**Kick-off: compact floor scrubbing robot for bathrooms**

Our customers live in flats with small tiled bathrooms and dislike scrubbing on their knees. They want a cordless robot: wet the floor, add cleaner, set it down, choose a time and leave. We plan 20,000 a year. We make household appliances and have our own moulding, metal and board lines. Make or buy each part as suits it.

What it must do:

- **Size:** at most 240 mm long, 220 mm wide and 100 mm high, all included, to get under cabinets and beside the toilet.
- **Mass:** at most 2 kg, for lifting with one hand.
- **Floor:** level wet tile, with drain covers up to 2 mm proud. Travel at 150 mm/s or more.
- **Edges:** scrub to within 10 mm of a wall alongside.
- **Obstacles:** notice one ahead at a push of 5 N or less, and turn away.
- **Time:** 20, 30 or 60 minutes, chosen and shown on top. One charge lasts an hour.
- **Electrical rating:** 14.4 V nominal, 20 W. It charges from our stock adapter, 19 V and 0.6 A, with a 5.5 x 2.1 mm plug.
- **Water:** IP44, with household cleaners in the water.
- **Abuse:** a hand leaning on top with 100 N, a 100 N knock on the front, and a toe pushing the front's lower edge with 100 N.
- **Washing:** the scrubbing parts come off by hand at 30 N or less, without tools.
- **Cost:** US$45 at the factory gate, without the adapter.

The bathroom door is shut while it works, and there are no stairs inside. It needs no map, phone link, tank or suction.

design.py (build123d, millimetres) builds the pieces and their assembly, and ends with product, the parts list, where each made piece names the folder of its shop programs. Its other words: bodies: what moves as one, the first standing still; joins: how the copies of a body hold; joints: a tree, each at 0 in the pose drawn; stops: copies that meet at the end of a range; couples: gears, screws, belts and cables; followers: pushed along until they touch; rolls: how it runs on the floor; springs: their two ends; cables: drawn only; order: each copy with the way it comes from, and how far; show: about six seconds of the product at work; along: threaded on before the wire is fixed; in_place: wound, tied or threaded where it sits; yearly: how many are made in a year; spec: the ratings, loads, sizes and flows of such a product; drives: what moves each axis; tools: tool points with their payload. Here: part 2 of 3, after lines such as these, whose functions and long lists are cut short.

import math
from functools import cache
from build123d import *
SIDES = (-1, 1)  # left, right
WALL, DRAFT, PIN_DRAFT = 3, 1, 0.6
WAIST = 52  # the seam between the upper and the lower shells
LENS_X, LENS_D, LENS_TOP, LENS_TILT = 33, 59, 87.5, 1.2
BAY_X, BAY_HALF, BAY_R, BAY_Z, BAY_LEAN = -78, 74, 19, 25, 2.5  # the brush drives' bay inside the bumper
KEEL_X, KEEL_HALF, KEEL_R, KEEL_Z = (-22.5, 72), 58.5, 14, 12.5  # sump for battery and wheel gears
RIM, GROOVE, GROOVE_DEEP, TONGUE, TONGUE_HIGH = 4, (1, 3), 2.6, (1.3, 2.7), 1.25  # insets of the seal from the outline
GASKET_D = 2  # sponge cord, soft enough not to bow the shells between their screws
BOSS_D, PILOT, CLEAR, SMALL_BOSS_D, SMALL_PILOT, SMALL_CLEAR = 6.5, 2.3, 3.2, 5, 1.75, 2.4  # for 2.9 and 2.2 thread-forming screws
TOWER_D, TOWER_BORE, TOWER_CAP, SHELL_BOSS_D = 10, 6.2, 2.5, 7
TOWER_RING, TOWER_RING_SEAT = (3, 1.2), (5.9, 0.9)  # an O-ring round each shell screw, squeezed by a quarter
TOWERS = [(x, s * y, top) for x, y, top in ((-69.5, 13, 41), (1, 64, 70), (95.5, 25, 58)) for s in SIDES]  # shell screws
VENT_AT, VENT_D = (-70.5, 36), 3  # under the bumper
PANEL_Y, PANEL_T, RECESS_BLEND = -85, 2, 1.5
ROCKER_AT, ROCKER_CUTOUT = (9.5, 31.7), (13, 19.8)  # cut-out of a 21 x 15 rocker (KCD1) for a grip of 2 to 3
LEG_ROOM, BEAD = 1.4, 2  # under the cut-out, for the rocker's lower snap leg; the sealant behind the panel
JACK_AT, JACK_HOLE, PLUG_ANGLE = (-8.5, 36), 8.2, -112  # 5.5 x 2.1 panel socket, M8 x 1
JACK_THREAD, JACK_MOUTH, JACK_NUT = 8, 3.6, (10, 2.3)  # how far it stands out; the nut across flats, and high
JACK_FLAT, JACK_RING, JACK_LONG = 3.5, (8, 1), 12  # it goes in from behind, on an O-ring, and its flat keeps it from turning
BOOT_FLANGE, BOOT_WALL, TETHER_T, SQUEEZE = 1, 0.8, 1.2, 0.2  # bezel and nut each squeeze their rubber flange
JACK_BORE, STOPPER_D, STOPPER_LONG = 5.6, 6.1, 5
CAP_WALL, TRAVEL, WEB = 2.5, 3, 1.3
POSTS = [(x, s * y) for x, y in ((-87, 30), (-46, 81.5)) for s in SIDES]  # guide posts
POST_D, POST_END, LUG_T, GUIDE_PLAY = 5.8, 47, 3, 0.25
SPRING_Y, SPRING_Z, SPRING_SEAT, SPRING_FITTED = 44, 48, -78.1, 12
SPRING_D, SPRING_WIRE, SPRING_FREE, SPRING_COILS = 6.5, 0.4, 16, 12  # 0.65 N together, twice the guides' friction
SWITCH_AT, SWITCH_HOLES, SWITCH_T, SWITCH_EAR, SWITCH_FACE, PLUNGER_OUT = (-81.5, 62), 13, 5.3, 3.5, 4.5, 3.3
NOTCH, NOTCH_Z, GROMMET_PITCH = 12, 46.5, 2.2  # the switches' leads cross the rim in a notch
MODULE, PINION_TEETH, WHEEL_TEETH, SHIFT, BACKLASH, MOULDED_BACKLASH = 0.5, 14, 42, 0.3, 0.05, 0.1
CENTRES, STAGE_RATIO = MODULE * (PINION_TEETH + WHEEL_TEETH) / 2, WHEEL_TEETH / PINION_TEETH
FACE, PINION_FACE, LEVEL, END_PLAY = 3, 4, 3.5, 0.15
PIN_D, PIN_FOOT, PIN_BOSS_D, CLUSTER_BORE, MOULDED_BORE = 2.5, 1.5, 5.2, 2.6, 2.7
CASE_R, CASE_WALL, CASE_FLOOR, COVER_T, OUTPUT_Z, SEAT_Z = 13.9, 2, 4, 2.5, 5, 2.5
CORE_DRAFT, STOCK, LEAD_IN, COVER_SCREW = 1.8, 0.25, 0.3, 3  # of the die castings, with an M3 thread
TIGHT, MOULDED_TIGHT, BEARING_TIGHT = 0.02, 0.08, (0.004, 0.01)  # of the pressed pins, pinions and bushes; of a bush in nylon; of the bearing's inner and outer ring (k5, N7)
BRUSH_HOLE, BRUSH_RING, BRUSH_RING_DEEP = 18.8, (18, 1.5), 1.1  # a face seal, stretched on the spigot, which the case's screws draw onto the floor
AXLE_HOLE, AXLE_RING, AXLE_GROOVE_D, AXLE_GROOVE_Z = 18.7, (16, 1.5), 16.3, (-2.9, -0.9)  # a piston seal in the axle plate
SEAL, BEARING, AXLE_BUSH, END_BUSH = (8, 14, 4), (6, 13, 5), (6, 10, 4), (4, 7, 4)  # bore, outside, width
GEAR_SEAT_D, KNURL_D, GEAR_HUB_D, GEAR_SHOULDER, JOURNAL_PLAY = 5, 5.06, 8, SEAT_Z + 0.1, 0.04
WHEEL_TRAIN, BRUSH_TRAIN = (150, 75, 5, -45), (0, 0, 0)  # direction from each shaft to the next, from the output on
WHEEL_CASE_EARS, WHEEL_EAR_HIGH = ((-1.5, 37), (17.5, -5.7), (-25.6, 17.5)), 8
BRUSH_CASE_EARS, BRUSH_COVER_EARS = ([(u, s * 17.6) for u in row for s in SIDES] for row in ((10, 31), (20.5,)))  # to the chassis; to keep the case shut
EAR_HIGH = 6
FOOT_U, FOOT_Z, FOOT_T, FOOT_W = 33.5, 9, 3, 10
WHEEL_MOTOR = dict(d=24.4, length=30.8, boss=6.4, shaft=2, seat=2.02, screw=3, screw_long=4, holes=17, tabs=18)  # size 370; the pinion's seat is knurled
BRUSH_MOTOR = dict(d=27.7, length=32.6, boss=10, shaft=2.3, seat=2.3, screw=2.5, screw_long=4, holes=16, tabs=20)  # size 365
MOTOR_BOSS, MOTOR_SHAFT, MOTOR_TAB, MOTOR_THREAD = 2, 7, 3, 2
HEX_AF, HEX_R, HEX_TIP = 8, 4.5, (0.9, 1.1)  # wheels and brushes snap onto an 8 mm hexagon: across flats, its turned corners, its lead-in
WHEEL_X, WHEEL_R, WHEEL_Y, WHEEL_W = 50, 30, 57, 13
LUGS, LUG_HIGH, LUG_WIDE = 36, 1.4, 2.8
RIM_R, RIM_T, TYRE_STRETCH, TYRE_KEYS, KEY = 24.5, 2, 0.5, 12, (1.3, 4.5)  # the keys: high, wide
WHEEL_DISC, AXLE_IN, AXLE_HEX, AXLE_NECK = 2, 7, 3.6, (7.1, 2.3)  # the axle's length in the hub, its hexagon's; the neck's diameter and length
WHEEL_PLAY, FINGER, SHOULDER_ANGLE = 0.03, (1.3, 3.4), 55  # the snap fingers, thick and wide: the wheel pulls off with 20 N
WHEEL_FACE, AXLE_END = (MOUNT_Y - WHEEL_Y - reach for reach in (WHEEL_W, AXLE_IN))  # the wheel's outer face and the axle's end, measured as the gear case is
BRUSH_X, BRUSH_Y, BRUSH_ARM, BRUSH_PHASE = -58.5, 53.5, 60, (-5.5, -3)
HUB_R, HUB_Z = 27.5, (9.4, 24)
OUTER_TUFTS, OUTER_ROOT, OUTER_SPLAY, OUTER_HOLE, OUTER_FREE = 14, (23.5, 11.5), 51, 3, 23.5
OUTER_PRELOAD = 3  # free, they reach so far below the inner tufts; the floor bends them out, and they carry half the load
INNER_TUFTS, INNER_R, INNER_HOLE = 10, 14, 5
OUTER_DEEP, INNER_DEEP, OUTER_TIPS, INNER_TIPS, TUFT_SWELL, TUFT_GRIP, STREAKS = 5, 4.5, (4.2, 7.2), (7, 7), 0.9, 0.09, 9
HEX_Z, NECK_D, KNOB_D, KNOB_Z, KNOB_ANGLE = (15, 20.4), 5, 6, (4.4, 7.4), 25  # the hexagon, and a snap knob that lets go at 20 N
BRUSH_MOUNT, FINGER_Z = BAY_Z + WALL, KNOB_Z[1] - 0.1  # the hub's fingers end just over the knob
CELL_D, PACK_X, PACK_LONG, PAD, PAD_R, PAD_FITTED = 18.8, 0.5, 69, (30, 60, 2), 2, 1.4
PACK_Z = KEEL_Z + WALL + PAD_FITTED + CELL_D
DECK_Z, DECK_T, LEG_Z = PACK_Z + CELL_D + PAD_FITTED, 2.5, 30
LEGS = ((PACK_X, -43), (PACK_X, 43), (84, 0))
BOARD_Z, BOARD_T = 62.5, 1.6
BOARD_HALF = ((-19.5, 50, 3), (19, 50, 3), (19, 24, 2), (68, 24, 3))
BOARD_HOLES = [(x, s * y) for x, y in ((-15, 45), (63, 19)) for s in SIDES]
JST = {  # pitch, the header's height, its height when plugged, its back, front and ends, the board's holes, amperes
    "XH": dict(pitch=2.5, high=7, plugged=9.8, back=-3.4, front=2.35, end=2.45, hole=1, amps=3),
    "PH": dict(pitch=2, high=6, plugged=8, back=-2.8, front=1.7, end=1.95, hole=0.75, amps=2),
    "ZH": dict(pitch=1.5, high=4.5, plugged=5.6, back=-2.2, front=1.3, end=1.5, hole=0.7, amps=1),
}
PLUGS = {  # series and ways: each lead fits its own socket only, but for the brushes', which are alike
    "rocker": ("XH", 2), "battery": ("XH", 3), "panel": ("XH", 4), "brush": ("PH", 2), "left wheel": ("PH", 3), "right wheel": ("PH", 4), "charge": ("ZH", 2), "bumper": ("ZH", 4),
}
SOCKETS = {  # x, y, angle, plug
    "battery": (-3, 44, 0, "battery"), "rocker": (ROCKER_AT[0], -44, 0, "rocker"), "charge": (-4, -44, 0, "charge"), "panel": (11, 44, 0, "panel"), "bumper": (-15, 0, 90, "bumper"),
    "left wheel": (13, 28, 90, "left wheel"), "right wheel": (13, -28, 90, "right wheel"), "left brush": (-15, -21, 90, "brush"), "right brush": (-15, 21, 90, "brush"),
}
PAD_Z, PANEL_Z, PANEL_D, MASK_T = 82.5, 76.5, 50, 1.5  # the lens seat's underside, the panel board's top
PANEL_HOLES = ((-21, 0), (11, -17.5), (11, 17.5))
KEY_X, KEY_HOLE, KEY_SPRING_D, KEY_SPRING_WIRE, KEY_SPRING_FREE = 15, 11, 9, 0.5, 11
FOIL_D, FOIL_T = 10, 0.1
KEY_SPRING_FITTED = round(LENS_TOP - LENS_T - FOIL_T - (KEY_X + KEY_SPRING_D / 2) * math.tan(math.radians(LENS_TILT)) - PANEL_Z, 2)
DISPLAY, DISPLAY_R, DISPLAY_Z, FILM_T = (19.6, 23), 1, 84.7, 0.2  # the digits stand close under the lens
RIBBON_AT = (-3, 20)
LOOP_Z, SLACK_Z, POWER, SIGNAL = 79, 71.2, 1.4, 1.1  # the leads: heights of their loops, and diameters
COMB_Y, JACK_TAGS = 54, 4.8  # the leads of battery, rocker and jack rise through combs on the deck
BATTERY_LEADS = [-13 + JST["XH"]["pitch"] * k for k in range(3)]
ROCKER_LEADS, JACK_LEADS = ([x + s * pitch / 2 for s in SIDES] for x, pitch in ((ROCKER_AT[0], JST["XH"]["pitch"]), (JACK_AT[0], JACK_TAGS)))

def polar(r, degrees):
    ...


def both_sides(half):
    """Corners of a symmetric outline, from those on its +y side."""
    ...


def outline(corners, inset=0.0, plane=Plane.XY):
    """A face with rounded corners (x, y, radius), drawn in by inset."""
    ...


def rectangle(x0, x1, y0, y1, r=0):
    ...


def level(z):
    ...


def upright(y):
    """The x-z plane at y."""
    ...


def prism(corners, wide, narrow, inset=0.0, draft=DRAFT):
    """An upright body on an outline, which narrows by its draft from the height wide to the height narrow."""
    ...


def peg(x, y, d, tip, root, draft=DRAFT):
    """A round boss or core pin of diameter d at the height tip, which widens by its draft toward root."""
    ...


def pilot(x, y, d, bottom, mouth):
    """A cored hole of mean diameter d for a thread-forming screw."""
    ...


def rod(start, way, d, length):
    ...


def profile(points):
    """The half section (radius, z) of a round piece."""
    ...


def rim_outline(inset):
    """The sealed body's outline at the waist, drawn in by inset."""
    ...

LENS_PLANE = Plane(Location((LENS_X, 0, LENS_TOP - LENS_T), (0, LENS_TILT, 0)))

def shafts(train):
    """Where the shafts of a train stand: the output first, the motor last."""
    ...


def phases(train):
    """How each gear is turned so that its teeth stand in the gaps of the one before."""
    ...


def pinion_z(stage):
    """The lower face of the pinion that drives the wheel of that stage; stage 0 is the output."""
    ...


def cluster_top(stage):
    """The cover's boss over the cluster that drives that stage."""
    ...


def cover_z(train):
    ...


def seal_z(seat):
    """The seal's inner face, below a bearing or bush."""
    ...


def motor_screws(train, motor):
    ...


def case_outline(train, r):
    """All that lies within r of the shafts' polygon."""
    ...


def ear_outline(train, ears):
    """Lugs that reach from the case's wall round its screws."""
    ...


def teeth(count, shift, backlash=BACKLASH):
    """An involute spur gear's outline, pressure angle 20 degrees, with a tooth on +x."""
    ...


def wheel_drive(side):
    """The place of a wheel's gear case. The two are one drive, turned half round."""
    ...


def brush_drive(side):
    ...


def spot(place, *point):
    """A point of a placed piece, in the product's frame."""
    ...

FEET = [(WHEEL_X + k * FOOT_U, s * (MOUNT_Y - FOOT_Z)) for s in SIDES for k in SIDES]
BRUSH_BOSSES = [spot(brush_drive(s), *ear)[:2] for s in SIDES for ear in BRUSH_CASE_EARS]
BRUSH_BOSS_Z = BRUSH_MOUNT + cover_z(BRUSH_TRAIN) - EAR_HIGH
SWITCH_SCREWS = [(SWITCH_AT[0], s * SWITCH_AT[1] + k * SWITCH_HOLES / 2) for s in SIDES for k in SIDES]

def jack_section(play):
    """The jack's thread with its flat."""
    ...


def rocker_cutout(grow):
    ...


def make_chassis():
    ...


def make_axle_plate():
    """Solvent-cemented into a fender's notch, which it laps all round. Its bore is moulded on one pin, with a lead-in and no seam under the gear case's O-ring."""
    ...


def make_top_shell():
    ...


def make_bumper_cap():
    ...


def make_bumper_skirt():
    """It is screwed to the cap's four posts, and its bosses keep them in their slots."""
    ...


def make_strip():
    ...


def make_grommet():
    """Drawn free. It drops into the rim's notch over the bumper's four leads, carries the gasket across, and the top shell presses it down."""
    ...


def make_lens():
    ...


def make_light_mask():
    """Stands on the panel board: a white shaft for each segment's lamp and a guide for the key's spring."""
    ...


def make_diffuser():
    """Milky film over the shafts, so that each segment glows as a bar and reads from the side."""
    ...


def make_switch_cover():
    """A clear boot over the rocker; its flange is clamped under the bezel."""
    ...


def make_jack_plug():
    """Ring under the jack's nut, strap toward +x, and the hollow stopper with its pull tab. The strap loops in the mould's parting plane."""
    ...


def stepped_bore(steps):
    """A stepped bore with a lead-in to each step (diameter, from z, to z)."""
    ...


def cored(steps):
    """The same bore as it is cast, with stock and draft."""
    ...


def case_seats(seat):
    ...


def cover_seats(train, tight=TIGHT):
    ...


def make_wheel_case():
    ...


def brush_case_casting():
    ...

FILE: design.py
def make_brush_case():
    top = cover_z(BRUSH_TRAIN)
    with BuildPart() as part:
        add(brush_case_casting())
        add([
            stepped_bore(case_seats(BEARING)),
            *(peg(u, v, PIN_D - TIGHT, 0, top, 0) for u, v in shafts(BRUSH_TRAIN)[1:-1]),
            *(peg(u, v, COVER_SCREW, top - EAR_HIGH, top, 0) for u, v in BRUSH_COVER_EARS),
        ], mode=Mode.SUBTRACT)
    return part.part


def cover_blank(train, ears, motor):
    """Carries the motor; the gear pins locate it. Its z runs as the case's does."""
    low, places = cover_z(train), shafts(train)
    high = low + COVER_T
    with BuildPart() as part:
        extrude([Pos(Z=low) * face for face in (case_outline(train, CASE_R), *ear_outline(train, ears))], COVER_T)
        add(peg(0, 0, END_BUSH[1] + 3.4, cover_seats(train)[0][1], low + 1, CORE_DRAFT))
        add([peg(u, v, PIN_BOSS_D - 0.5, cluster_top(stage), low + 1, CORE_DRAFT) for stage, (u, v) in enumerate(places[1:-1])])
        fillet([edge for wire in part.faces().filter_by(Axis.Z).filter_by_position(Axis.Z, low - 0.1, low + 0.1)[0].inner_wires() for edge in wire.edges()], 0.4)
        add([
            peg(0, 0, END_BUSH[0] + 0.8, low - END_BUSH[2], high, 0),
            peg(*places[-1], motor["boss"] + 0.1, low, high, 0),
            *(peg(u, v, motor["screw"] + 0.3, low, high, 0) for u, v in motor_screws(train, motor)),
            *(peg(u, v, CLEAR, low, high, 0) for u, v in ears),
        ], mode=Mode.SUBTRACT)
    return part.part


def make_wheel_cover():
    """Its seat and pin holes are moulded, each with a lead-in."""
    high = cover_z(WHEEL_TRAIN) + COVER_T
    with BuildPart() as part:
        add(cover_blank(WHEEL_TRAIN, WHEEL_CASE_EARS, WHEEL_MOTOR))
        add(stepped_bore(cover_seats(WHEEL_TRAIN, MOULDED_TIGHT)), mode=Mode.SUBTRACT)
        add([Pos(u, v) * stepped_bore(((PIN_D + 0.1, cluster_top(stage), high),)) for stage, (u, v) in enumerate(shafts(WHEEL_TRAIN)[1:-1])], mode=Mode.SUBTRACT)
    return part.part


def brush_cover_casting():
    """Of metal, to draw off the motor's heat."""
    with BuildPart() as part:
        add(cover_blank(BRUSH_TRAIN, BRUSH_CASE_EARS + BRUSH_COVER_EARS, BRUSH_MOTOR))
        add(cored(cover_seats(BRUSH_TRAIN)), mode=Mode.SUBTRACT)
    return part.part


def make_brush_cover():
    with BuildPart() as part:
        add(brush_cover_casting())
        add([stepped_bore(cover_seats(BRUSH_TRAIN)), *(peg(u, v, PIN_D + 0.1, 0, cover_z(BRUSH_TRAIN) + COVER_T, 0) for u, v in shafts(BRUSH_TRAIN)[1:-1])], mode=Mode.SUBTRACT)
    return part.part


def cluster(bore, backlash):
    """Pinion and wheel in one, which run on a pin."""
    with BuildPart() as part:
        extrude(teeth(PINION_TEETH, SHIFT, backlash), PINION_FACE)
        extrude(Pos(Z=PINION_FACE) * teeth(WHEEL_TEETH, -SHIFT, backlash), FACE)
        add(peg(0, 0, bore, 0, PINION_FACE + FACE, 0), mode=Mode.SUBTRACT)
    return part.part


def make_fast_cluster():
    """Next to the motor, where the teeth bear 12 N at most: of plastic, to run quietly."""
    return cluster(MOULDED_BORE, MOULDED_BACKLASH)


def make_slow_cluster():
    """Hardened; the oil in its pores makes it its own bearing, at 780 rpm and 1.5 MPa at most."""
    return cluster(CLUSTER_BORE, BACKLASH)


def make_output_gear():
    """Pressed on the knurl of an axle or spindle, as far as its shoulder."""
    with BuildPart() as part:
        extrude(Pos(Z=OUTPUT_Z) * teeth(WHEEL_TEETH, -SHIFT), FACE)
        add(peg(0, 0, GEAR_HUB_D, GEAR_SHOULDER, OUTPUT_Z, 0))
        add(peg(0, 0, GEAR_SEAT_D, 0, OUTPUT_Z + FACE, 0), mode=Mode.SUBTRACT)
    return part.part


def motor_pinion(motor):
    with BuildPart() as part:
        extrude(teeth(PINION_TEETH, SHIFT), PINION_FACE)
        add(peg(0, 0, motor["seat"] - TIGHT, 0, PINION_FACE, 0), mode=Mode.SUBTRACT)
    return part.part


def make_wheel_pinion():
    return motor_pinion(WHEEL_MOTOR)


def make_brush_pinion():
    return motor_pinion(BRUSH_MOTOR)


def shaft_top(train, seat, play):
    """The half section (radius, z) of an output shaft from its top to the seal's journal."""
    top, end, knurl, journal, seal = cover_z(train) + 1, (END_BUSH[0] - JOURNAL_PLAY) / 2, KNURL_D / 2, (seat[0] - play) / 2, SEAL[0] / 2
    gear, shoulder = OUTPUT_Z + FACE, SEAT_Z - seat[2] - 2.5 * max(play, 0)
    return [
        (end - 0.4, top), (end, top - 0.4), (end, gear + 0.3), (knurl, gear - 0.4), (knurl, GEAR_SHOULDER), (journal - 0.15, GEAR_SHOULDER),
        (journal, SEAT_Z - 0.3), (journal, shoulder), (seal - 0.25, shoulder), (seal, shoulder - 0.6),
    ]


def hexagon_end(low):
    """The lead-in of a hexagon that ends at low, as (radius, z)."""
    return (HEX_R, low + HEX_TIP[1]), (HEX_R - HEX_TIP[0], low)


def output_shaft(points, low, high):
    """Turned to its half section, with a hexagon between two heights."""
    with BuildPart() as part:
        revolve(profile([(0, points[0][1]), *points, (0, points[-1][1])]), Axis.Z)
        with BuildSketch(level(low)):
            Circle(HEX_AF)
            RegularPolygon(HEX_AF / 2, 6, major_radius=False, rotation=30, mode=Mode.SUBTRACT)
        extrude(amount=high - low, mode=Mode.SUBTRACT)
    return part.part


def axle_profile():
    """The hub's fingers catch in the neck behind the hexagon."""
    back, neck = AXLE_END + AXLE_HEX, AXLE_NECK[0] / 2
    foot = back + (HEX_R - neck) / math.tan(math.radians(SHOULDER_ANGLE))
    return [*shaft_top(WHEEL_TRAIN, AXLE_BUSH, JOURNAL_PLAY), (SEAL[0] / 2, back + AXLE_NECK[1]), (neck, back + AXLE_NECK[1]), (neck, foot), (HEX_R, back), *hexagon_end(AXLE_END)]


def make_axle():
    return output_shaft(axle_profile(), AXLE_END, AXLE_END + AXLE_HEX + 1)


def spindle_profile():
    (hex_low, hex_high), (tip, neck) = ([z - BRUSH_MOUNT for z in pair] for pair in (HEX_Z, KNOB_Z))
    shoulder = neck - (KNOB_D - NECK_D) / 2 / math.tan(math.radians(KNOB_ANGLE))
    return [
        *shaft_top(BRUSH_TRAIN, BEARING, -BEARING_TIGHT[0]), (SEAL[0] / 2, hex_high), (HEX_R, hex_high), *hexagon_end(hex_low),
        (NECK_D / 2, hex_low), (NECK_D / 2, neck), (KNOB_D / 2, shoulder), (KNOB_D / 2, tip + 1.4), (KNOB_D / 2 - 0.8, tip),
    ]


def make_spindle():
    return output_shaft(spindle_profile(), *(z - BRUSH_MOUNT for z in HEX_Z))


# ---------------------------------------------------------------- wheels and brushes

def tyre_keys(grow):
    """From the middle of the rim they run to its two faces in turn, so that the tyre can neither turn nor slide off."""
    key = rectangle(RIM_R - 1, RIM_R + KEY[0], -KEY[1] / 2, KEY[1] / 2)
    return [Rot(Z=360 * k / TYRE_KEYS) * prism(key, WHEEL_W / 2, WHEEL_W * (1 - k % 2), -grow, PIN_DRAFT) for k in range(TYRE_KEYS)]


def hexagon(play, z):
    with BuildSketch(level(z)) as sketch:
        RegularPolygon(HEX_AF / 2 + play, 6, major_radius=False, rotation=30)
    return sketch.sketch.face()


def socket_mouth(play, z, deep):
    """The lead-in of a hexagon socket."""
    with BuildPart() as mouth:
        extrude(hexagon(play, z - deep), deep, taper=-30)
    return mouth.part


def barb_core(high):
    """The room that opens the hub's socket to its outer face, under the barbs."""
    with BuildPart() as core:
        extrude(hexagon(WHEEL_PLAY + 0.1, 0), high, taper=PIN_DRAFT)
    return core.part


def snap_finger():
    flat, barb, (thick, wide), back = HEX_AF / 2 + WHEEL_PLAY, AXLE_NECK[0] / 2 + WHEEL_PLAY, FINGER, WHEEL_W - AXLE_IN + AXLE_HEX
    inner = lambda z: (flat + 0.1 - z * math.tan(math.radians(PIN_DRAFT)), z)
    catch = lambda r: back + (HEX_R - r) / math.tan(math.radians(SHOULDER_ANGLE))
    tip = back + AXLE_NECK[1] - 0.2
    with BuildPart() as finger:
        extrude(profile((
            inner(WHEEL_DISC), (flat + thick + 0.15, WHEEL_DISC), (flat + thick - 0.1, tip), (flat + 0.1, tip), (barb, tip - 1.1), (barb, catch(barb)), inner(catch(flat)),
        )), wide, both=True)
        add(prism(rectangle(0, 10, -wide / 2, wide / 2), WHEEL_DISC, tip, draft=PIN_DRAFT), mode=Mode.INTERSECT)
    return finger.part


def make_wheel_hub():
    """A ribbed cup."""
    floor, boss, slit = WHEEL_W - AXLE_IN, HEX_R + 2.2, FINGER[1] / 2 + 1
    with BuildPart() as part:
        revolve(profile((
            (0, 0), (RIM_R - 0.6, 0), (RIM_R, 0.6), (RIM_R + 0.08, WHEEL_W / 2), (RIM_R, WHEEL_W), (RIM_R - RIM_T, WHEEL_W), (RIM_R - RIM_T - 0.2, WHEEL_DISC),
            (boss + 0.2, WHEEL_DISC), (boss, WHEEL_W), (0, WHEEL_W),
        )), Axis.Z)
        add(tyre_keys(0.05))
        add([Rot(Z=s * (90 + k * 35)) * prism(rectangle(boss - 1, RIM_R - 1.5, -0.8, 0.8), WHEEL_DISC - 1, WHEEL_W - 3) for s in SIDES for k in SIDES])
        extrude(hexagon(WHEEL_PLAY, floor), AXLE_IN, mode=Mode.SUBTRACT)
        add([barb_core(floor - WHEEL_DISC), socket_mouth(WHEEL_PLAY, WHEEL_W, 0.6)], mode=Mode.SUBTRACT)
        add(prism(rectangle(-boss - 0.6, boss + 0.6, -slit, slit), WHEEL_W, WHEEL_DISC, -0.1, PIN_DRAFT), mode=Mode.SUBTRACT)
        add([Rot(Z=turn) * snap_finger() for turn in (0, 180)])
    return part.part


def make_tyre():
    """Its bore is drawn free: it is stretched over the hub and its keys."""
    with BuildPart() as part:
        with BuildSketch():
            Circle(WHEEL_R - LUG_HIGH)
            with PolarLocations(WHEEL_R - LUG_HIGH - 0.5, LUGS, start_angle=-90):
                Trapezoid(LUG_WIDE + 0.8, LUG_HIGH + 0.47, 76, rotation=-90, align=(Align.CENTER, Align.MIN))
            Circle(RIM_R - TYRE_STRETCH, mode=Mode.SUBTRACT)
        extrude(amount=WHEEL_W)
        add(tyre_keys(0), mode=Mode.SUBTRACT)
    return part.part


def outer_tuft_places():
    """Each place has its origin in the mouth of the hole, and z along the bristles."""
    return [Rot(Z=360 * k / OUTER_TUFTS) * Location((OUTER_ROOT[0], 0, OUTER_ROOT[1]), (0, 180 - OUTER_SPLAY, 0)) for k in range(OUTER_TUFTS)]


def inner_tuft_places():
    return [Rot(Z=360 * (k + 0.5) / INNER_TUFTS) * Location((INNER_R, 0, HUB_Z[0]), (0, 180, 0)) for k in range(INNER_TUFTS)]


@cache
def brush_blank():
    """The hub as it is moulded: a cup round the gear case's spigot, a hexagon socket and four snap fingers. The outer tufts' holes are drilled into its ribs. Its inside is."""
    (low, top), (floor, mouth), finger, ledge = HUB_Z, HEX_Z, FINGER_Z, 17.2
    slope = math.tan(math.radians(OUTER_SPLAY))
    face = lambda z: (OUTER_ROOT[0] + (z - OUTER_ROOT[1]) / slope, z)
    with BuildPart() as part:
        revolve(profile((
            (NECK_D / 2 + 0.1, finger), (NECK_D / 2 + 1.2, finger), (KNOB_D / 2 + 1.3, floor - 2), (9.4, floor - 2), (9.9, low), face(low), face(13.9), (HUB_R - 0.6, 12.6),
            (HUB_R, 13), (HUB_R + 0.2, top), (HUB_R - 2, top), (HUB_R - 2.2, ledge), (23.6, ledge), (21, low + 2.5), (18, low + 2.5), (17.7, low + INNER_DEEP + 1.2),
            (6.7, low + INNER_DEEP + 1.2), (6.6, mouth), (KNOB_D / 2 + 0.1, mouth), (KNOB_D / 2 + 0.1, floor - 2),
        )), Axis.Z)
        extrude(hexagon(0.05, floor), mouth - floor, taper=-0.5, mode=Mode.SUBTRACT)
        add(socket_mouth(0.05, mouth, 1.4), mode=Mode.SUBTRACT)
        add([Rot(Z=turn) * prism(rectangle(-6, 6, -0.7, 0.7), finger, floor - 2) for turn in (0, 90)], mode=Mode.SUBTRACT)
        rib = prism(rectangle(16.9, HUB_R - 1.5, -2.5, 2.5), low + 2, ledge).split(Plane(outer_tuft_places()[0]).offset(-1), Keep.BOTTOM)
        add([Rot(Z=360 * k / OUTER_TUFTS) * rib for k in range(OUTER_TUFTS)])
        add([place * peg(0, 0, INNER_HOLE, -INNER_DEEP, 0.2, PIN_DRAFT) for place in inner_tuft_places()], mode=Mode.SUBTRACT)
    return part.part


def make_brush_hub():
    r = OUTER_HOLE / 2
    hole = Solid.revolve(profile(((0, 0.2), (r, 0.2), (r, -OUTER_DEEP), (0, -OUTER_DEEP - 0.6 * r))), 360, Axis.Z)
    with BuildPart() as part:
        add(brush_blank())
        add([place * hole for place in outer_tuft_places()], mode=Mode.SUBTRACT)
    return part.part


def tuft(hole, deep, free, tips, floor, draft=0, bent=0):
    """A bundle of filaments, folded into its hole, which fans out to tips (thick, wide) and is trimmed to the floor."""
    def section(z, thick, wide, streak):
        aside = bent * z**2 * (3 * free - z) / (2 * free**3)
        points = (polar(1 - streak * (1 + math.cos(math.radians(STREAKS * a))), a) for a in (90 * k / STREAKS for k in range(4 * STREAKS)))
        return Face(Wire([Edge.make_spline([(x * thick / 2 - aside, y * wide / 2, z) for x, y in points], periodic=True)]))

    swollen = hole + TUFT_SWELL
    with BuildPart() as part:
        loft([
            section(0, hole - 0.1, hole - 0.1, 0.01), section(4, swollen, swollen, 0.02), section(2 + free / 2, *((swollen + tip) / 2 for tip in tips), 0.03), section(free, *tips, 0.035),
        ], ruled=True)
        add(peg(0, 0, hole + TUFT_GRIP, -deep, 0, draft))
        split(bisect_by=floor, keep=Keep.TOP)
    return part.part


def make_outer_tuft():
    """As the floor bends it."""
    return tuft(OUTER_HOLE, OUTER_DEEP, OUTER_FREE, OUTER_TIPS, Plane(outer_tuft_places()[0].inverse()), bent=OUTER_PRELOAD / math.sin(math.radians(OUTER_SPLAY)))


def make_inner_tuft():
    return tuft(INNER_HOLE, INNER_DEEP, HUB_Z[0] + 0.5, INNER_TIPS, Plane(inner_tuft_places()[0].inverse()), PIN_DRAFT)


# ---------------------------------------------------------------- battery deck and boards

def make_deck():
    """Presses the battery on its pads, carries the main board and grips the leads that rise past it."""
    top, half = DECK_Z + DECK_T, (*BOARD_HALF[:3], (BOARD_HALF[3][0], BOARD_HALF[3][1], 12), (LEGS[2][0] + 7, 6, 5))
    with BuildPart() as part:
        extrude(outline(both_sides(half), 0, level(DECK_Z)), DECK_T)
        add([peg(x, y, TOWER_D, LEG_Z, DECK_Z + 1, 0.7) for x, y in LEGS])
        add([peg(x, y, SMALL_BOSS_D, BOARD_Z, top - 1) for x, y in BOARD_HOLES])
        add([prism(rectangle(-12, 58, s * 12 - 0.8, s * 12 + 0.8), top - 1, top + 1.5) for s in SIDES])
        for s, leads in zip(SIDES, ((*JACK_LEADS, *ROCKER_LEADS), BATTERY_LEADS)):
            thick = {x: SIGNAL if x in JACK_LEADS and s < 0 else POWER for x in leads}
            extrude(outline(rectangle(leads[0] - 2.5, leads[-1] + 2.5, *sorted((s * (COMB_Y - 6), s * (COMB_Y + 2.5))), 1), 0, level(DECK_Z)), DECK_T)
            add([peg(x, s * COMB_Y, d, DECK_Z, top, 0) for x, d in thick.items()], mode=Mode.SUBTRACT)
            extrude([outline(rectangle(x - d / 2 + 0.1, x + d / 2 - 0.1, *sorted((s * COMB_Y, s * (COMB_Y + 3)))), 0, level(DECK_Z)) for x, d in thick.items()], DECK_T, mode=Mode.SUBTRACT)
        add([peg(x, y, TOWER_BORE, LEG_Z + TOWER_CAP, top, 0.7) for x, y in LEGS], mode=Mode.SUBTRACT)
        add([*(peg(x, y, CLEAR, LEG_Z, LEG_Z + TOWER_CAP, 0) for x, y in LEGS), *(pilot(x, y, SMALL_PILOT, DECK_Z + 0.9, BOARD_Z) for x, y in BOARD_HOLES)], mode=Mode.SUBTRACT)
    return part.part


def make_battery_pad():
    with BuildPart() as part:
        extrude(outline(rectangle(-PAD[0] / 2, PAD[0] / 2, -PAD[1] / 2, PAD[1] / 2, PAD_R)), PAD[2])
    return part.part


def series(plug):
    return JST[PLUGS[plug][0]]


def pin_offsets(plug):
    ways = PLUGS[plug][1]
    return [(k - (ways - 1) / 2) * series(plug)["pitch"] for k in range(ways)]


def socket_place(name, z=BOARD_Z + BOARD_T):
    x, y, angle, _ = SOCKETS[name]
    return Location((x, y, z), angle)


def make_main_board():
    with BuildPart() as part:
        extrude(outline(both_sides(BOARD_HALF)), BOARD_T)
        add([peg(x, y, SMALL_CLEAR, 0, BOARD_T, 0) for x, y in BOARD_HOLES], mode=Mode.SUBTRACT)
        add([socket_place(name, 0) * peg(u, 0, series(plug)["hole"], 0, BOARD_T, 0) for name, (*_, plug) in SOCKETS.items() for u in pin_offsets(plug)], mode=Mode.SUBTRACT)
    return part.part


def make_panel_board():
    with BuildPart() as part:
        add(peg(0, 0, PANEL_D, 0, BOARD_T, 0))
        add([peg(x, y, SMALL_CLEAR, 0, BOARD_T, 0) for x, y in PANEL_HOLES], mode=Mode.SUBTRACT)
        add([peg(RIBBON_AT[0] + u, RIBBON_AT[1], series("panel")["hole"], 0, BOARD_T, 0) for u in pin_offsets("panel")], mode=Mode.SUBTRACT)
    return part.part


def ring(bore, outside, width, edge=0.0):
    with BuildPart() as part:
        revolve(profile(((bore / 2, 0), (outside / 2, 0), (outside / 2, width), (bore / 2, width))), Axis.Z)
        if edge:
            chamfer(part.edges().filter_by(GeomType.CIRCLE).filter_by(lambda e: e.radius > outside / 2 - 0.01), edge)
    return part.part


def make_bumper_spring():
    return ring(SPRING_D - 2 * SPRING_WIRE, SPRING_D, SPRING_FITTED)


def make_key_spring():
    """Leads from the panel board to the touch key's foil under the lens."""
    return ring(KEY_SPRING_D - 2 * KEY_SPRING_WIRE, KEY_SPRING_D, KEY_SPRING_FITTED)


# ---------------------------------------------------------------- bought parts

def pan_screw(d, length, head_d, head_high, point_d, point):
    with BuildPart() as part:
        revolve(profile((
            (0, -length), (point_d / 2, -length), (d / 2, point - length), (d / 2, 0), (head_d / 2, 0), (head_d / 2, 0.55 * head_high), (0.32 * head_d, head_high), (0, head_high),
        )), Axis.Z)
        with BuildSketch(level(head_high)):
            Rectangle(0.55 * head_d, 0.13 * head_d)
            Rectangle(0.13 * head_d, 0.55 * head_d)
        extrude(amount=-0.55 * head_high, mode=Mode.SUBTRACT)
    return part.part


def make_tapping_screw(d, length):
    return pan_screw(d, length, 1.9 * d, 0.83 * d, 0.2 * d, 0.8 * d)


def make_machine_screw(d, length):
    return pan_screw(d, length, *{3: (5.6, 2.4), 2.5: (5, 2.1)}[d], 0.77 * d, 0.12 * d)  # ISO 7045


def make_gear_pin(length):
    with BuildPart() as part:
        add(peg(0, 0, PIN_D, 0, length, 0))
        chamfer(part.edges().filter_by(GeomType.CIRCLE), 0.2)
    return part.part


def make_motor(motor):
    """The can with its tapped face at z = 0; the shaft points to -z, the tags stand on x."""
    r, length = motor["d"] / 2, motor["length"]
    with BuildPart() as part:
        add(peg(0, 0, 2 * r, 0, length, 0))
        fillet(part.edges().sort_by(Axis.Z)[0], 1)
        add([peg(0, 0, motor["boss"], -MOTOR_BOSS, 0, 0), peg(0, 0, motor["boss"], length, length + MOTOR_BOSS, 0)])
        for s in SIDES:
            extrude(outline(rectangle(s * motor["tabs"] / 2 - 1, s * motor["tabs"] / 2 + 1, -0.25, 0.25), 0, level(length)), MOTOR_TAB)
        add([peg(0, 0, motor["shaft"] + 0.06, -MOTOR_BOSS, length + MOTOR_BOSS, 0), *(peg(0, s * motor["holes"] / 2, motor["screw"], 0, MOTOR_THREAD, 0) for s in SIDES)], mode=Mode.SUBTRACT)
    return part.part


def make_rotor(motor):
    with BuildPart() as part:
        add([peg(0, 0, motor["seat"], -MOTOR_SHAFT, -MOTOR_BOSS - 0.5, 0), peg(0, 0, motor["shaft"], -MOTOR_BOSS - 0.5, motor["length"] + MOTOR_BOSS, 0)])
        chamfer(part.edges().sort_by(Axis.Z)[0], 0.2)
    return part.part


def make_lip_seal():
    """As it is fitted: its rubber case is sold 0.2 over its seat, and its sprung lip under the shaft."""
    bore, outside, width = (v / 2 for v in SEAL)
    with BuildPart() as part:
        revolve(profile(((outside, 0), (outside, 2 * width), (outside - 1, 2 * width), (outside - 1, 1), (bore + 1, 1), (bore + 1, 3.4), (bore + 0.3, 3.4), (bore, 2.9), (bore, 2.4), (bore + 0.4, 0))), Axis.Z)
    return part.part


def make_oring(bore, cord):
    with BuildPart() as part:
        Torus((bore + cord) / 2, cord / 2)
    return part.part

def make_rocker():
    """Its two stepped legs are drawn as they spring out behind the panel."""
    grip, edge = BOOT_FLANGE - SQUEEZE + PANEL_T + 0.15, ROCKER_CUTOUT[1] / 2
    leg = ((9.4, -9.5), (edge + 0.6, -grip), (edge - 0.03, -grip), (edge - 0.03, -1.2), (edge - 0.3, -1.2), (edge - 0.3, -grip - 1), (9.4, -7))
    with BuildPart() as part:
        extrude(outline(rectangle(-10.5, 10.5, -7.5, 7.5, 0.6)), 2)
        extrude(outline(rectangle(-9.5, 9.5, -6.35, 6.35)), -11)
        extrude(profile(((-8.3, 2), (8.3, 2), (8.3, 5.1), (0, 3.4), (-8.3, 3))), 5, both=True)
        for s in SIDES:
            extrude(profile([(s * u, z) for u, z in leg]), 3.5, both=True)
            extrude(outline(rectangle(s * 3.5 - 0.4, s * 3.5 + 0.4, -2.4, 2.4), 0, level(-11)), -6.1)
    return part.part


def make_sealant():
    """A bead round the rocker, behind the panel. It cures while the rocker is pressed home, and both holds and seals it."""
    with BuildPart() as part:
        extrude(outline(rocker_cutout(LEG_ROOM - 0.1), 0, upright(PANEL_Y + PANEL_T - 0.2)), -BEAD - 0.2)
        add([make_chassis(), ROCKER * make_rocker()], mode=Mode.SUBTRACT)
    return part.part


def make_jack():
    """z = 0 is the panel's outer face."""
    flange, back, r = -PANEL_T, 4 - JACK_LONG, JACK_THREAD / 2
    groove = r + JACK_RING[1] + 0.25, flange - 0.8 * JACK_RING[1]
    with BuildPart() as part:
        revolve(profile(((r, groove[1]), groove, (groove[0], flange), (r + 1.9, flange), (r + 1.9, flange - 2), (r, flange - 2), (r, back), (0, back), (0, groove[1]))), Axis.Z)
        extrude(Pos(Z=groove[1]) * jack_section(0), JACK_MOUTH - groove[1])
        revolve(profile(((1.05, JACK_MOUTH - 9), (JACK_BORE / 2, JACK_MOUTH - 9), (JACK_BORE / 2, JACK_MOUTH), (0, JACK_MOUTH), (0, JACK_MOUTH - 1), (1.05, JACK_MOUTH - 1))), Axis.Z, mode=Mode.SUBTRACT)
        for s in SIDES:
            extrude(outline(rectangle(s * JACK_TAGS / 2 - 0.2, s * JACK_TAGS / 2 + 0.2, -1.2, 1.2), 0, level(back)), -4)
    return part.part


def make_jack_nut():
    with BuildPart() as part:
        with BuildSketch():
            RegularPolygon(JACK_NUT[0] / 2, 6, major_radius=False)
            Circle(JACK_THREAD / 2, mode=Mode.SUBTRACT)
        extrude(amount=JACK_NUT[1])
    return part.part


def make_bumper_switch():
    """A sealed microswitch with two screw ears; its origin lies between the holes, on the mounting face."""
    with BuildPart() as part:
        extrude(outline(rectangle(-SWITCH_FACE, 2.5, -9.25, 9.25, 1)), SWITCH_T)
        for s in SIDES:
            add([peg(0, s * SWITCH_HOLES / 2, SMALL_CLEAR, 0, SWITCH_T, 0), peg(0, s * SWITCH_HOLES / 2, 4.5, SWITCH_EAR, SWITCH_T, 0)], mode=Mode.SUBTRACT)
        add(rod((-SWITCH_FACE, 0, SWITCH_T / 2), (1, 0, 0), 2.1, 2 + PLUNGER_OUT), mode=Mode.SUBTRACT)
    return part.part


def make_plunger():
    with BuildPart() as part:
        add(rod((-SWITCH_FACE - PLUNGER_OUT, 0, SWITCH_T / 2), (1, 0, 0), 2, PLUNGER_OUT + 2))
        fillet(part.edges().sort_by(Axis.X)[0], 0.6)
    return part.part


def make_gasket():
    """In its free shape, along the middle of its groove; the top shell's tongue squeezes it by a third."""
    path = rim_outline(sum(GROOVE) / 2).outer_wire()
    with BuildPart() as part:
        for edge in path.edges():
            with BuildSketch(Plane(edge @ 0, z_dir=edge % 0)):
                Circle(GASKET_D / 2)
            sweep(path=edge)
    return part.part


def sticker(d, thick):
    with BuildPart() as part:
        Cylinder(d / 2, thick, align=(Align.CENTER, Align.CENTER, Align.MIN))
    return part.part


def make_battery():
    """Four 18650 cells and their protection board in a shrink sleeve."""
    with BuildPart() as part:
        extrude(outline(rectangle(-CELL_D, CELL_D, -CELL_D, CELL_D, CELL_D / 2), 0, upright(0)), PACK_LONG / 2, both=True)
        add([rod((x, -PACK_LONG / 2, z), (0, 1, 0), 9, PACK_LONG) for x, z in (polar(CELL_D + 3.3, 90 * k) for k in range(4))], mode=Mode.SUBTRACT)
    return part.part


def header_box(plug):
    size = series(plug)
    long = pin_offsets(plug)[-1] + size["end"]
    return rectangle(-long, long, size["back"], size["front"])


def make_header(plug):
    """A JST header; the slot in its wall keys the plug."""
    size = series(plug)
    high, wall, floor = size["high"], 0.3 * size["pitch"], 0.8 * size["pitch"]
    with BuildPart() as part:
        extrude(outline(header_box(plug)), high)
        extrude(outline(header_box(plug), wall, level(floor)), high, mode=Mode.SUBTRACT)
        extrude(outline(rectangle(-wall, wall, 0.6, size["front"]), 0, level(floor + 1)), high, mode=Mode.SUBTRACT)
        add([peg(u, 0, size["hole"] - 0.2, -3.4, high - 1, 0) for u in pin_offsets(plug)])
    return part.part


def make_plug(plug):
    size = series(plug)
    high, top, wall, floor = size["high"], size["plugged"], 0.3 * size["pitch"], 0.8 * size["pitch"]
    with BuildPart() as part:
        extrude(outline(header_box(plug), wall, level(floor)), top - floor)
        extrude(outline(header_box(plug), 0.2, level(top - 1)), 1)
        extrude(outline(rectangle(0.1 - wall, wall - 0.1, 0.6, size["front"] - 0.15), 0, level(floor + 1.2)), high - floor - 1.2)
        add([peg(u, 0, size["hole"] - 0.2, floor, high - 0.5, 0) for u in pin_offsets(plug)], mode=Mode.SUBTRACT)
    return part.part


# ---------------------------------------------------------------- places

def at_shaft(train, k, z):
    return Location((*shafts(train)[k], z), phases(train)[k])


def on_motor(train):
    return at_shaft(train, len(train), pinion_z(len(train) - 1))


def motor_place(train):
    return Location((*shafts(train)[-1], cover_z(train) + COVER_T), train[-1])


def on_panel(x, z, y=PANEL_Y, turn=0):
    """A place on the switch panel, with z pointing out of the flank."""
    return Location(upright(y)) * Location((x, z, 0), turn)


def brush_place(side):
    return Location((BRUSH_X, side * BRUSH_Y, 0), BRUSH_PHASE[side > 0])


UPSIDE_DOWN = Rot(X=180)
WHEEL_DRIVES, BRUSH_DRIVES = [wheel_drive(s) for s in SIDES], [brush_drive(s) for s in SIDES]
DRIVES = [*((place, WHEEL_TRAIN, AXLE_BUSH) for place in WHEEL_DRIVES), *((place, BRUSH_TRAIN, BEARING) for place in BRUSH_DRIVES)]
FAST_CLUSTERS = [place * at_shaft(train, len(train) - 1, pinion_z(len(train) - 2)) for place, train, _ in DRIVES]
SLOW_CLUSTERS = [place * at_shaft(train, k, pinion_z(k - 1)) for place, train, _ in DRIVES for k in range(1, len(train) - 1)]
SPINDLES = [Pos(Z=BRUSH_MOUNT) * brush_place(s) for s in SIDES]
SWITCHES = [Pos(SWITCH_AT[0], s * SWITCH_AT[1], WAIST) for s in SIDES]
ROCKER, JACK = on_panel(*ROCKER_AT, PANEL_Y - BOOT_FLANGE + SQUEEZE, 90), on_panel(*JACK_AT)
BRUSH_SOCKETS = ("left brush", "right brush")

if __name__ == "__main__":
    tyre, wheel_hub, brush_hub, outer_tuft, inner_tuft = make_tyre(), make_wheel_hub(), make_brush_hub(), make_outer_tuft(), make_inner_tuft()
    wheel_case, wheel_cover, brush_case, brush_cover = make_wheel_case(), make_wheel_cover(), make_brush_case(), make_brush_cover()
    fast_cluster, slow_cluster, output_gear, wheel_pinion, brush_pinion = make_fast_cluster(), make_slow_cluster(), make_output_gear(), make_wheel_pinion(), make_brush_pinion()
    axle, axle_plate, spindle, seal = make_axle(), make_axle_plate(), make_spindle(), make_lip_seal()
    axle_ring, brush_ring, tower_ring = (make_oring(*size) for size in (AXLE_RING, BRUSH_RING, TOWER_RING))
    wheel_motor, wheel_rotor, brush_motor, brush_rotor = make_motor(WHEEL_MOTOR), make_rotor(WHEEL_MOTOR), make_motor(BRUSH_MOTOR), make_rotor(BRUSH_MOTOR)
    axle_bush, end_bush, inner_ring, outer_ring = ring(*AXLE_BUSH, 0.3), ring(*END_BUSH, 0.3), ring(BEARING[0], 8.2, BEARING[2]), ring(8.6, *BEARING[1:], 0.3)
    long_pin, short_pin = make_gear_pin(20), make_gear_pin(16)
    cover_screw, wheel_motor_screw, brush_motor_screw = make_machine_screw(COVER_SCREW, 8), *(make_machine_screw(motor["screw"], motor["screw_long"]) for motor in (WHEEL_MOTOR, BRUSH_MOTOR))
    short_screw, shell_screw, long_screw = (make_tapping_screw(2.9, length) for length in (9.5, 13, 16))
    board_screw, switch_screw = make_tapping_screw(2.2, 6.5), make_tapping_screw(2.2, 9.5)
    spring, switch, plunger, pad, header, plug = make_bumper_spring(), make_bumper_switch(), make_plunger(), make_battery_pad(), make_header("brush"), make_plug("brush")
    assembly = Compound(children=[
        Location() * make_chassis(),  # Chassis-1
        *[place * axle_plate for place in WHEEL_DRIVES],  # Axle plate
        Location() * make_top_shell(),  # Top shell-1
        Pos(Z=WAIST - GROOVE_DEEP + GASKET_D / 2) * make_gasket(),  # Gasket-1
        *[Pos(x, y, top - TOWER_CAP) * UPSIDE_DOWN * shell_screw for x, y, top in TOWERS],  # Shell screw
        *[Pos(x, y, top - TOWER_RING_SEAT[1] / 2) * tower_ring for x, y, top in TOWERS],  # Tower ring
        Pos(*VENT_AT, WAIST + WALL) * sticker(8, 0.3),  # Vent-1
        Location(LENS_PLANE) * make_lens(),  # Lens-1
        Location(LENS_PLANE) * Pos(KEY_X, 0, -FOIL_T) * sticker(FOIL_D, FOIL_T),  # Key foil-1
        Pos(LENS_X, 0, PANEL_Z) * make_light_mask(),  # Light mask-1
        Pos(LENS_X, 0, DISPLAY_Z) * make_diffuser(),  # Diffuser-1
        Pos(LENS_X, 0, PANEL_Z - BOARD_T) * make_panel_board(),  # Panel board-1
        Pos(LENS_X + KEY_X, 0, PANEL_Z) * make_key_spring(),  # Key spring-1
        *[Pos(LENS_X + x, y, PANEL_Z - BOARD_T) * UPSIDE_DOWN * board_screw for x, y in PANEL_HOLES],  # Board screw
        ROCKER * make_rocker(),  # Rocker-1
        on_panel(*ROCKER_AT, turn=90) * make_switch_cover(),  # Switch cover-1
        Location() * make_sealant(),  # Sealant-1
        JACK * make_jack(),  # Jack-1
        JACK * Pos(Z=-PANEL_T - 0.4 * JACK_RING[1]) * make_oring(*JACK_RING),  # Jack O-ring-1
        on_panel(*JACK_AT, PANEL_Y - TETHER_T + SQUEEZE, PLUG_ANGLE + 30) * make_jack_nut(),  # Jack nut-1
        on_panel(*JACK_AT, turn=PLUG_ANGLE) * make_jack_plug(),  # Jack plug-1
        Location() * make_bumper_cap(),  # Bumper cap-1
        Location() * make_bumper_skirt(),  # Bumper skirt-1
        Location() * make_strip(),  # Strip-1
        *[Pos(x, y, POST_END - TOWER_CAP) * UPSIDE_DOWN * shell_screw for x, y in POSTS],  # Skirt screw
        *[Location((SPRING_SEAT, s * SPRING_Y, SPRING_Z), (0, -90, 0)) * spring for s in SIDES],  # Bumper spring
        *[place * switch for place in SWITCHES],  # Bumper switch
        *[place * plunger for place in SWITCHES],  # Switch plunger
        *[Pos(x, y, WAIST + SWITCH_EAR) * switch_screw for x, y in SWITCH_SCREWS],  # Switch screw
        Location() * make_grommet(),  # Grommet-1
        *[place * wheel_case for place in WHEEL_DRIVES],  # Wheel case
        *[place * wheel_cover for place in WHEEL_DRIVES],  # Wheel cover
        *[place * Pos(u, v, cover_z(WHEEL_TRAIN) + COVER_T) * cover_screw for place in WHEEL_DRIVES for u, v in WHEEL_CASE_EARS],  # Cover screw
        *[Pos(x, y, WHEEL_R + FOOT_T) * short_screw for x, y in FEET],  # Foot screw
        *[place * motor_place(WHEEL_TRAIN) * wheel_motor for place in WHEEL_DRIVES],  # Wheel motor
        *[place * motor_place(WHEEL_TRAIN) * wheel_rotor for place in WHEEL_DRIVES],  # Wheel rotor
        *[place * Pos(u, v, cover_z(WHEEL_TRAIN)) * UPSIDE_DOWN * wheel_motor_screw for place in WHEEL_DRIVES for u, v in motor_screws(WHEEL_TRAIN, WHEEL_MOTOR)],  # Wheel motor screw
        *[place * Pos(u, v, PIN_FOOT) * long_pin for place in WHEEL_DRIVES for u, v in shafts(WHEEL_TRAIN)[1:-1]],  # Wheel gear pin
        *[place * Pos(Z=SEAT_Z - AXLE_BUSH[2]) * axle_bush for place in WHEEL_DRIVES],  # Axle bush
        *[place * axle for place in WHEEL_DRIVES],  # Axle
        *[place * Pos(Z=WHEEL_FACE) * wheel_hub for place in WHEEL_DRIVES],  # Wheel hub
        *[place * Pos(Z=WHEEL_FACE) * tyre for place in WHEEL_DRIVES],  # Tyre
        *[place * brush_case for place in BRUSH_DRIVES],  # Brush case
        *[place * brush_cover for place in BRUSH_DRIVES],  # Brush cover
        *[place * Pos(u, v, cover_z(BRUSH_TRAIN) + COVER_T) * cover_screw for place in BRUSH_DRIVES for u, v in BRUSH_COVER_EARS],  # Cover screw
        *[Pos(x, y, BRUSH_BOSS_Z + EAR_HIGH + COVER_T) * long_screw for x, y in BRUSH_BOSSES],  # Drive screw
        *[place * motor_place(BRUSH_TRAIN) * brush_motor for place in BRUSH_DRIVES],  # Brush motor
        *[place * motor_place(BRUSH_TRAIN) * brush_rotor for place in BRUSH_DRIVES],  # Brush rotor
        *[place * Pos(u, v, cover_z(BRUSH_TRAIN)) * UPSIDE_DOWN * brush_motor_screw for place in BRUSH_DRIVES for u, v in motor_screws(BRUSH_TRAIN, BRUSH_MOTOR)],  # Brush motor screw
        *[place * Pos(u, v, PIN_FOOT) * short_pin for place in BRUSH_DRIVES for u, v in shafts(BRUSH_TRAIN)[1:-1]],  # Brush gear pin
        *[place * Pos(Z=SEAT_Z - BEARING[2]) * outer_ring for place in BRUSH_DRIVES],  # Bearing outer ring
        *[place * Pos(Z=SEAT_Z - BEARING[2]) * inner_ring for place in BRUSH_DRIVES],  # Bearing inner ring
        *[place * spindle for place in SPINDLES],  # Spindle
        *[brush_place(s) * brush_hub for s in SIDES],  # Brush hub
        *[brush_place(s) * place * outer_tuft for s in SIDES for place in outer_tuft_places()],  # Outer tuft
        *[brush_place(s) * place * inner_tuft for s in SIDES for place in inner_tuft_places()],  # Inner tuft
        *[place * output_gear for place, _, _ in DRIVES],  # Output gear
        *[place * slow_cluster for place in SLOW_CLUSTERS],  # Slow cluster
        *[place * fast_cluster for place in FAST_CLUSTERS],  # Fast cluster
        *[place * on_motor(WHEEL_TRAIN) * wheel_pinion for place in WHEEL_DRIVES],  # Wheel pinion
        *[place * on_motor(BRUSH_TRAIN) * brush_pinion for place in BRUSH_DRIVES],  # Brush pinion
        *[place * Pos(Z=cover_z(train) + 1 - END_BUSH[2]) * end_bush for place, train, _ in DRIVES],  # End bush
        *[place * Pos(Z=seal_z(seat) - SEAL[2]) * seal for place, _, seat in DRIVES],  # Lip seal
        *[place * Pos(Z=sum(AXLE_GROOVE_Z) / 2) * axle_ring for place in WHEEL_DRIVES],  # Wheel O-ring
        *[place * Pos(Z=BRUSH_RING_DEEP / 2) * brush_ring for place in BRUSH_DRIVES],  # Brush O-ring
        Pos(PACK_X, 0, PACK_Z) * make_battery(),  # Battery-1
        *[Pos(PACK_X, 0, z) * pad for z in (KEEL_Z + WALL, DECK_Z - PAD[2])],  # Battery pad
        Location() * make_deck(),  # Deck-1
        *[Pos(x, y, LEG_Z + TOWER_CAP) * short_screw for x, y in LEGS],  # Deck screw
        Pos(Z=BOARD_Z) * make_main_board(),  # Main board-1
        *[Pos(x, y, BOARD_Z + BOARD_T) * board_screw for x, y in BOARD_HOLES],  # Board screw
        *[socket_place(name) * header for name in BRUSH_SOCKETS],  # Brush header
        *[socket_place(name) * plug for name in BRUSH_SOCKETS],  # Brush plug
        socket_place("battery") * make_header("battery"),  # Battery header-1
        socket_place("battery") * make_plug("battery"),  # Battery plug-1
        socket_place("rocker") * make_header("rocker"),  # Rocker header-1
        socket_place("rocker") * make_plug("rocker"),  # Rocker plug-1
        socket_place("charge") * make_header("charge"),  # Charge header-1
        socket_place("charge") * make_plug("charge"),  # Charge plug-1
        socket_place("panel") * make_header("panel"),  # Panel header-1
        socket_place("panel") * make_plug("panel"),  # Panel plug-1
        socket_place("bumper") * make_header("bumper"),  # Bumper header-1
        socket_place("bumper") * make_plug("bumper"),  # Bumper plug-1
        socket_place("left wheel") * make_header("left wheel"),  # Left wheel header-1
        socket_place("left wheel") * make_plug("left wheel"),  # Left wheel plug-1
        socket_place("right wheel") * make_header("right wheel"),  # Right wheel header-1
        socket_place("right wheel") * make_plug("right wheel"),  # Right wheel plug-1
    ])


def copies(piece, *numbers):
    return [f"{piece}-{n}" for n in numbers]


def run(piece, first, count):
    return copies(piece, *range(first, first + count))


def way(place, *direction):
    return [round(a - b, 4) for a, b in zip(spot(place, *direction), spot(place, 0, 0, 0))]


def put(names, source, travel):
    return {"put": [names] if isinstance(names, str) else names, "from": source, "travel": travel}


def made(folder, material, finish):
    return {"folder": folder, "material": material, "finish": finish}


def motor_unit(name, motor, grams, rating):
    holes = [{"male": False, "d": motor["screw"], "pitch": {3: 0.5, 2.5: 0.45}[motor["screw"]], "from": [0, s * motor["holes"] / 2, 0], "to": [0, s * motor["holes"] / 2, MOTOR_THREAD]} for s in SIDES]
    return {
        f"{name} motor": {"bought": rating, "finish": "zinc steel", "material": "steel", "grams": grams[0], "threads": holes},
        f"{name} rotor": {"bought": rating, "finish": "steel", "material": "steel", "grams": grams[1]},
    }


UP, DOWN, AHEAD, LEFT = [0, 0, 1], [0, 0, -1], [-1, 0, 0], [0, -1, 0]
WHITE, BLACK = "#eeeeec plastic", "#1e1e1f plastic"
MICROSWITCH = "sealed long-stroke microswitch IP67, 0.5 N, 30 V 0.1 A, with leads"
AXES = ("left wheel", "right wheel", "left brush", "right brush")
bodies, joints, couples, joins, gear_groups = {"body": ["Chassis-1"]}, [], [], [], []
first_gear, first_screw = 1, 1
for n, (axis, (place, train, _)) in enumerate(zip(AXES, DRIVES), 1):
    wheel, k, count, out = axis.endswith("wheel"), (n - 1) % 2 + 1, len(train) - 1, way(place, 0, 0, 1)
    kind, back = "Wheel" if wheel else "Brush", [-v for v in out]
    case, cover, motor, rotor, pinion, oring = (f"{kind} {part}-{k}" for part in ("case", "cover", "motor", "rotor", "pinion", "O-ring"))
    shaft, output, pins = f"{'Axle' if wheel else 'Spindle'}-{k}", f"Output gear-{n}", run(f"{kind} gear pin", count * (k - 1) + 1, count)
    clusters = [*run("Slow cluster", first_gear, count - 1), f"Fast cluster-{n}"]
    screws = run("Cover screw", first_screw, len(WHEEL_CASE_EARS if wheel else BRUSH_COVER_EARS))
    seat = [f"Axle bush-{k}"] if wheel else [f"Bearing outer ring-{k}", f"Bearing inner ring-{k}"]
    tufts = [*run("Outer tuft", OUTER_TUFTS * (k - 1) + 1, OUTER_TUFTS), *run("Inner tuft", INNER_TUFTS * (k - 1) + 1, INNER_TUFTS)]
    first_gear, first_screw = first_gear + count - 1, first_screw + len(screws)
    names = [axis, *(f"{axis} gear {stage}" for stage in range(1, count + 1)), f"{axis} motor"]
    carried = [f"Wheel hub-{k}", f"Tyre-{k}"] if wheel else [seat[1], f"Brush hub-{k}", *tufts]
    bodies |= dict(zip(names, [[shaft, output, *carried], *([gear] for gear in clusters), [rotor, pinion]]))
    joints += [{"name": name, "type": "hinge", "on": "body", "moves": name, "at": spot(place, u, v, OUTPUT_Z), "axis": LEFT if wheel else UP} for name, (u, v) in zip(names, shafts(train))]
    couples += [{"follows": names[i + 1], "drive": names[i], "ratio": -STAGE_RATIO, "between": list(mesh)} for i, mesh in enumerate(zip([*clusters, pinion], [output, *clusters]))]
    joins += [[a, b, "press"] for a, b in ((output, shaft), (pinion, rotor), (f"End bush-{n}", cover), (f"Lip seal-{n}", case), (seat[0], case), *((pin, case) for pin in pins))]
    if wheel:
        joins += [[f"Wheel hub-{k}", shaft, "snap"], [f"Tyre-{k}", f"Wheel hub-{k}", "press"]]  # the tyre is stretched on, and keyed
    else:
        joins += [[seat[1], shaft, "press"], [f"Brush hub-{k}", shaft, "snap"], *([name, f"Brush hub-{k}", "press"] for name in tufts)]  # each tuft is stapled in its hole
    gear_groups += [  # gears, pins and the seal's lip are greased as they go in
        {"group": f"{axis} motor", "steps": [
            {"put": [cover]}, put(f"End bush-{n}", back, 10), put([motor, rotor], out, 15), put(run(f"{kind} motor screw", 2 * k - 1, 2), back, 12), put(pinion, back, 10),
        ]},
        {"group": f"{axis} drive", "steps": [
            {"put": [case]}, put(seat, back, 15), put(f"Lip seal-{n}", back, 10), put(pins, out, 25), put(shaft, back, 35), put(output, out, 25),
            *(put(gear, out, 25) for gear in clusters),
            put(f"@{axis} motor", out, 20), put(screws, out, 15), put(oring, back, 30),
        ]},
        {"group": axis, "steps": [{"put": [f"Wheel hub-{k}"]}, put(f"Tyre-{k}", back, 20)] if wheel else [
            {"put": [f"Brush hub-{k}"]},
            *(put(name, way(brush_place(SIDES[k - 1]) * hole, 0, 0, 1), 10) for name, hole in zip(tufts[:OUTER_TUFTS], outer_tuft_places())), put(tufts[OUTER_TUFTS:], DOWN, 10),
        ]},
    ]
for k, side in enumerate(("left", "right"), 1):
    bodies[f"{side} plunger"] = [f"Switch plunger-{k}"]
    joints.append({"name": f"{side} plunger", "type": "slide", "on": "body", "moves": f"{side} plunger", "at": spot(SWITCHES[k - 1], -SWITCH_FACE, 0, SWITCH_T / 2), "axis": [1, 0, 0], "range": [0, PLUNGER_OUT]})
bodies["bumper"] = ["Bumper cap-1", "Bumper skirt-1", "Strip-1", *run("Skirt screw", 1, 4)]
# Hit at a corner, the bumper also yaws by a degree
joints.append({"name": "bumper", "type": "slide", "on": "body", "moves": "bumper", "at": [POSTS[0][0], 0, WAIST], "axis": [1, 0, 0], "range": [0, TRAVEL]})
headers, plugs = ([name for plug in PLUGS for name in run(f"{plug.capitalize()} {piece}", 1, 1 + (plug == "brush"))] for piece in ("header", "plug"))
joins += [
    *([plate, "Chassis-1", "glue"] for plate in run("Axle plate", 1, 2)),
    ["Strip-1", "Bumper skirt-1", "glue"], ["Lens-1", "Top shell-1", "glue"], ["Sealant-1", "Chassis-1", "glue"], ["Sealant-1", "Rocker-1", "glue"],
    # these are self-adhesive
    ["Vent-1", "Top shell-1", "glue"], ["Battery pad-1", "Chassis-1", "glue"], ["Battery pad-2", "Deck-1", "glue"], ["Key foil-1", "Lens-1", "glue"], ["Diffuser-1", "Light mask-1", "glue"],
    ["Rocker-1", "Chassis-1", "snap"], ["Key spring-1", "Panel board-1", "solder"], *([header, "Main board-1", "solder"] for header in headers),
    *([plug, header, "press"] for plug, header in zip(plugs, headers)),  # a friction lock, which pulls apart by hand
]


def lead(d, colour, corners):
    """A wire along corners, bent round each to 3.2 diameters."""
    points = [Vector(p) for p in corners]
    through = [(points[0], (points[1] - points[0]).normalized())]
    for before, here, after in zip(points, points[1:], points[2:]):
        a, b = (here - before).normalized(), (after - here).normalized()
        reach = 3.2 * d * math.tan(math.radians(a.get_angle(b)) / 2)
        through += [(here - a * reach, a), (here + b * reach, b)]
    through.append((points[-1], (points[-1] - points[-2]).normalized()))
    return {"d": d, "finish": f"{colour} plastic", "through": [["body", [round(v, 2) for v in p], [round(v, 3) for v in t]] for p, t in through]}


def into(socket, pin, high=LOOP_Z):
    """The last two corners of a wire: over its plug, and down into it."""
    plug = SOCKETS[socket][3]
    x, y, z = spot(socket_place(socket), pin_offsets(plug)[pin], 0, series(plug)["plugged"])
    return (x, y, high), (x, y, z)


# Rails. Pack, 14.4 V (16.8 V full), 1.5 A running, 2.9 A with all four drives jammed: battery plug > 3 A fuse > rocker > all drives, so the rocker cuts them.
# An 18 V clamp behind the rocker takes what the wheel motors generate when the robot is pushed along while it is off.
# Adapter, 19 V 0.6 A: jack > CN3704 charger (0.47 A, then 16.8 V within 1%, by itself) > fuse > pack; the pack's thermistor comes to it on the third wire.
# 5 V, 0.1 A from a 78M05, fed by pack or adapter: controller, both bumper switches (an input each) and the panel (5 V, ground, two serial lines).
# Wheel motors, 0.3 A, limited to 0.6 A: a DRV8870 and a shunt each. Brush motors, 0.6 A, cut off at 1 A: a MOSFET, a diode and a shunt each; their leads are
# crossed, so that the brushes turn against each other. All four start softly, and run on 12 V by PWM.
# The controller reads all four currents. It backs off when a wheel is at its limit for 1 s and stops at the third try; it slows a brush that draws over 0.5 A
# for a minute; it stops when all four run without load, as they do when the robot is lifted. Each motor also has a PTC in its end cap.
# Power leads are AWG 22, motor leads AWG 24, the others AWG 26; all come finished, with their plugs. There are no brakes, encoders or fans.
cables = []
for side, name, wheel_frame, brush_frame in zip(SIDES, ("left", "right"), WHEEL_DRIVES, BRUSH_DRIVES):
    tags = sorted(spot(wheel_frame * motor_place(WHEEL_TRAIN), s * WHEEL_MOTOR["tabs"] / 2, 0, WHEEL_MOTOR["length"] + MOTOR_TAB) for s in SIDES)
    for pin, colour in enumerate(("red", "black")):
        (x, y, z), gap = tags[pin], -side * (BOARD_HALF[3][1] + 2.2)
        over, end = into(f"{name} wheel", -pin if side < 0 else pin - 1, LOOP_Z - 2.2 * (1 - pin))
        cables.append(lead(POWER, colour, [(x, y, z), (x, gap, z), (x, gap, over[2]), over, end]))
        x, y, z = spot(brush_frame * motor_place(BRUSH_TRAIN), side * SIDES[1 - pin] * BRUSH_MOTOR["tabs"] / 2, 0, BRUSH_MOTOR["length"] + MOTOR_TAB - 1.2)
        over, end = into(f"{name} brush", pin)
        cables.append(lead(POWER, colour, [(x + 0.5, y, z), (over[0], over[1], z), end]))
        over, end = into("bumper", pin if side < 0 else 3 - pin)
        x, high, low, groove, swing, riser = BAY_X - 1.7, WAIST + 1 + 1.4 * pin, NOTCH_Z + SIGNAL / 2, side * (1.5 - pin) * GROMMET_PITCH, BAY_X - 5.5 - 1.6 * pin, -22.3
        cables.append(lead(SIGNAL, ("yellow", "white")[pin], [
            (x, side * (SWITCH_AT[1] - 9.25), high), (x, side * 23, high), (swing, side * 14, high), (swing, groove, low), (-66, groove, low), (-56, over[1], low),
            (riser, over[1], low), (riser, over[1], LOOP_Z), over, end,
        ]))
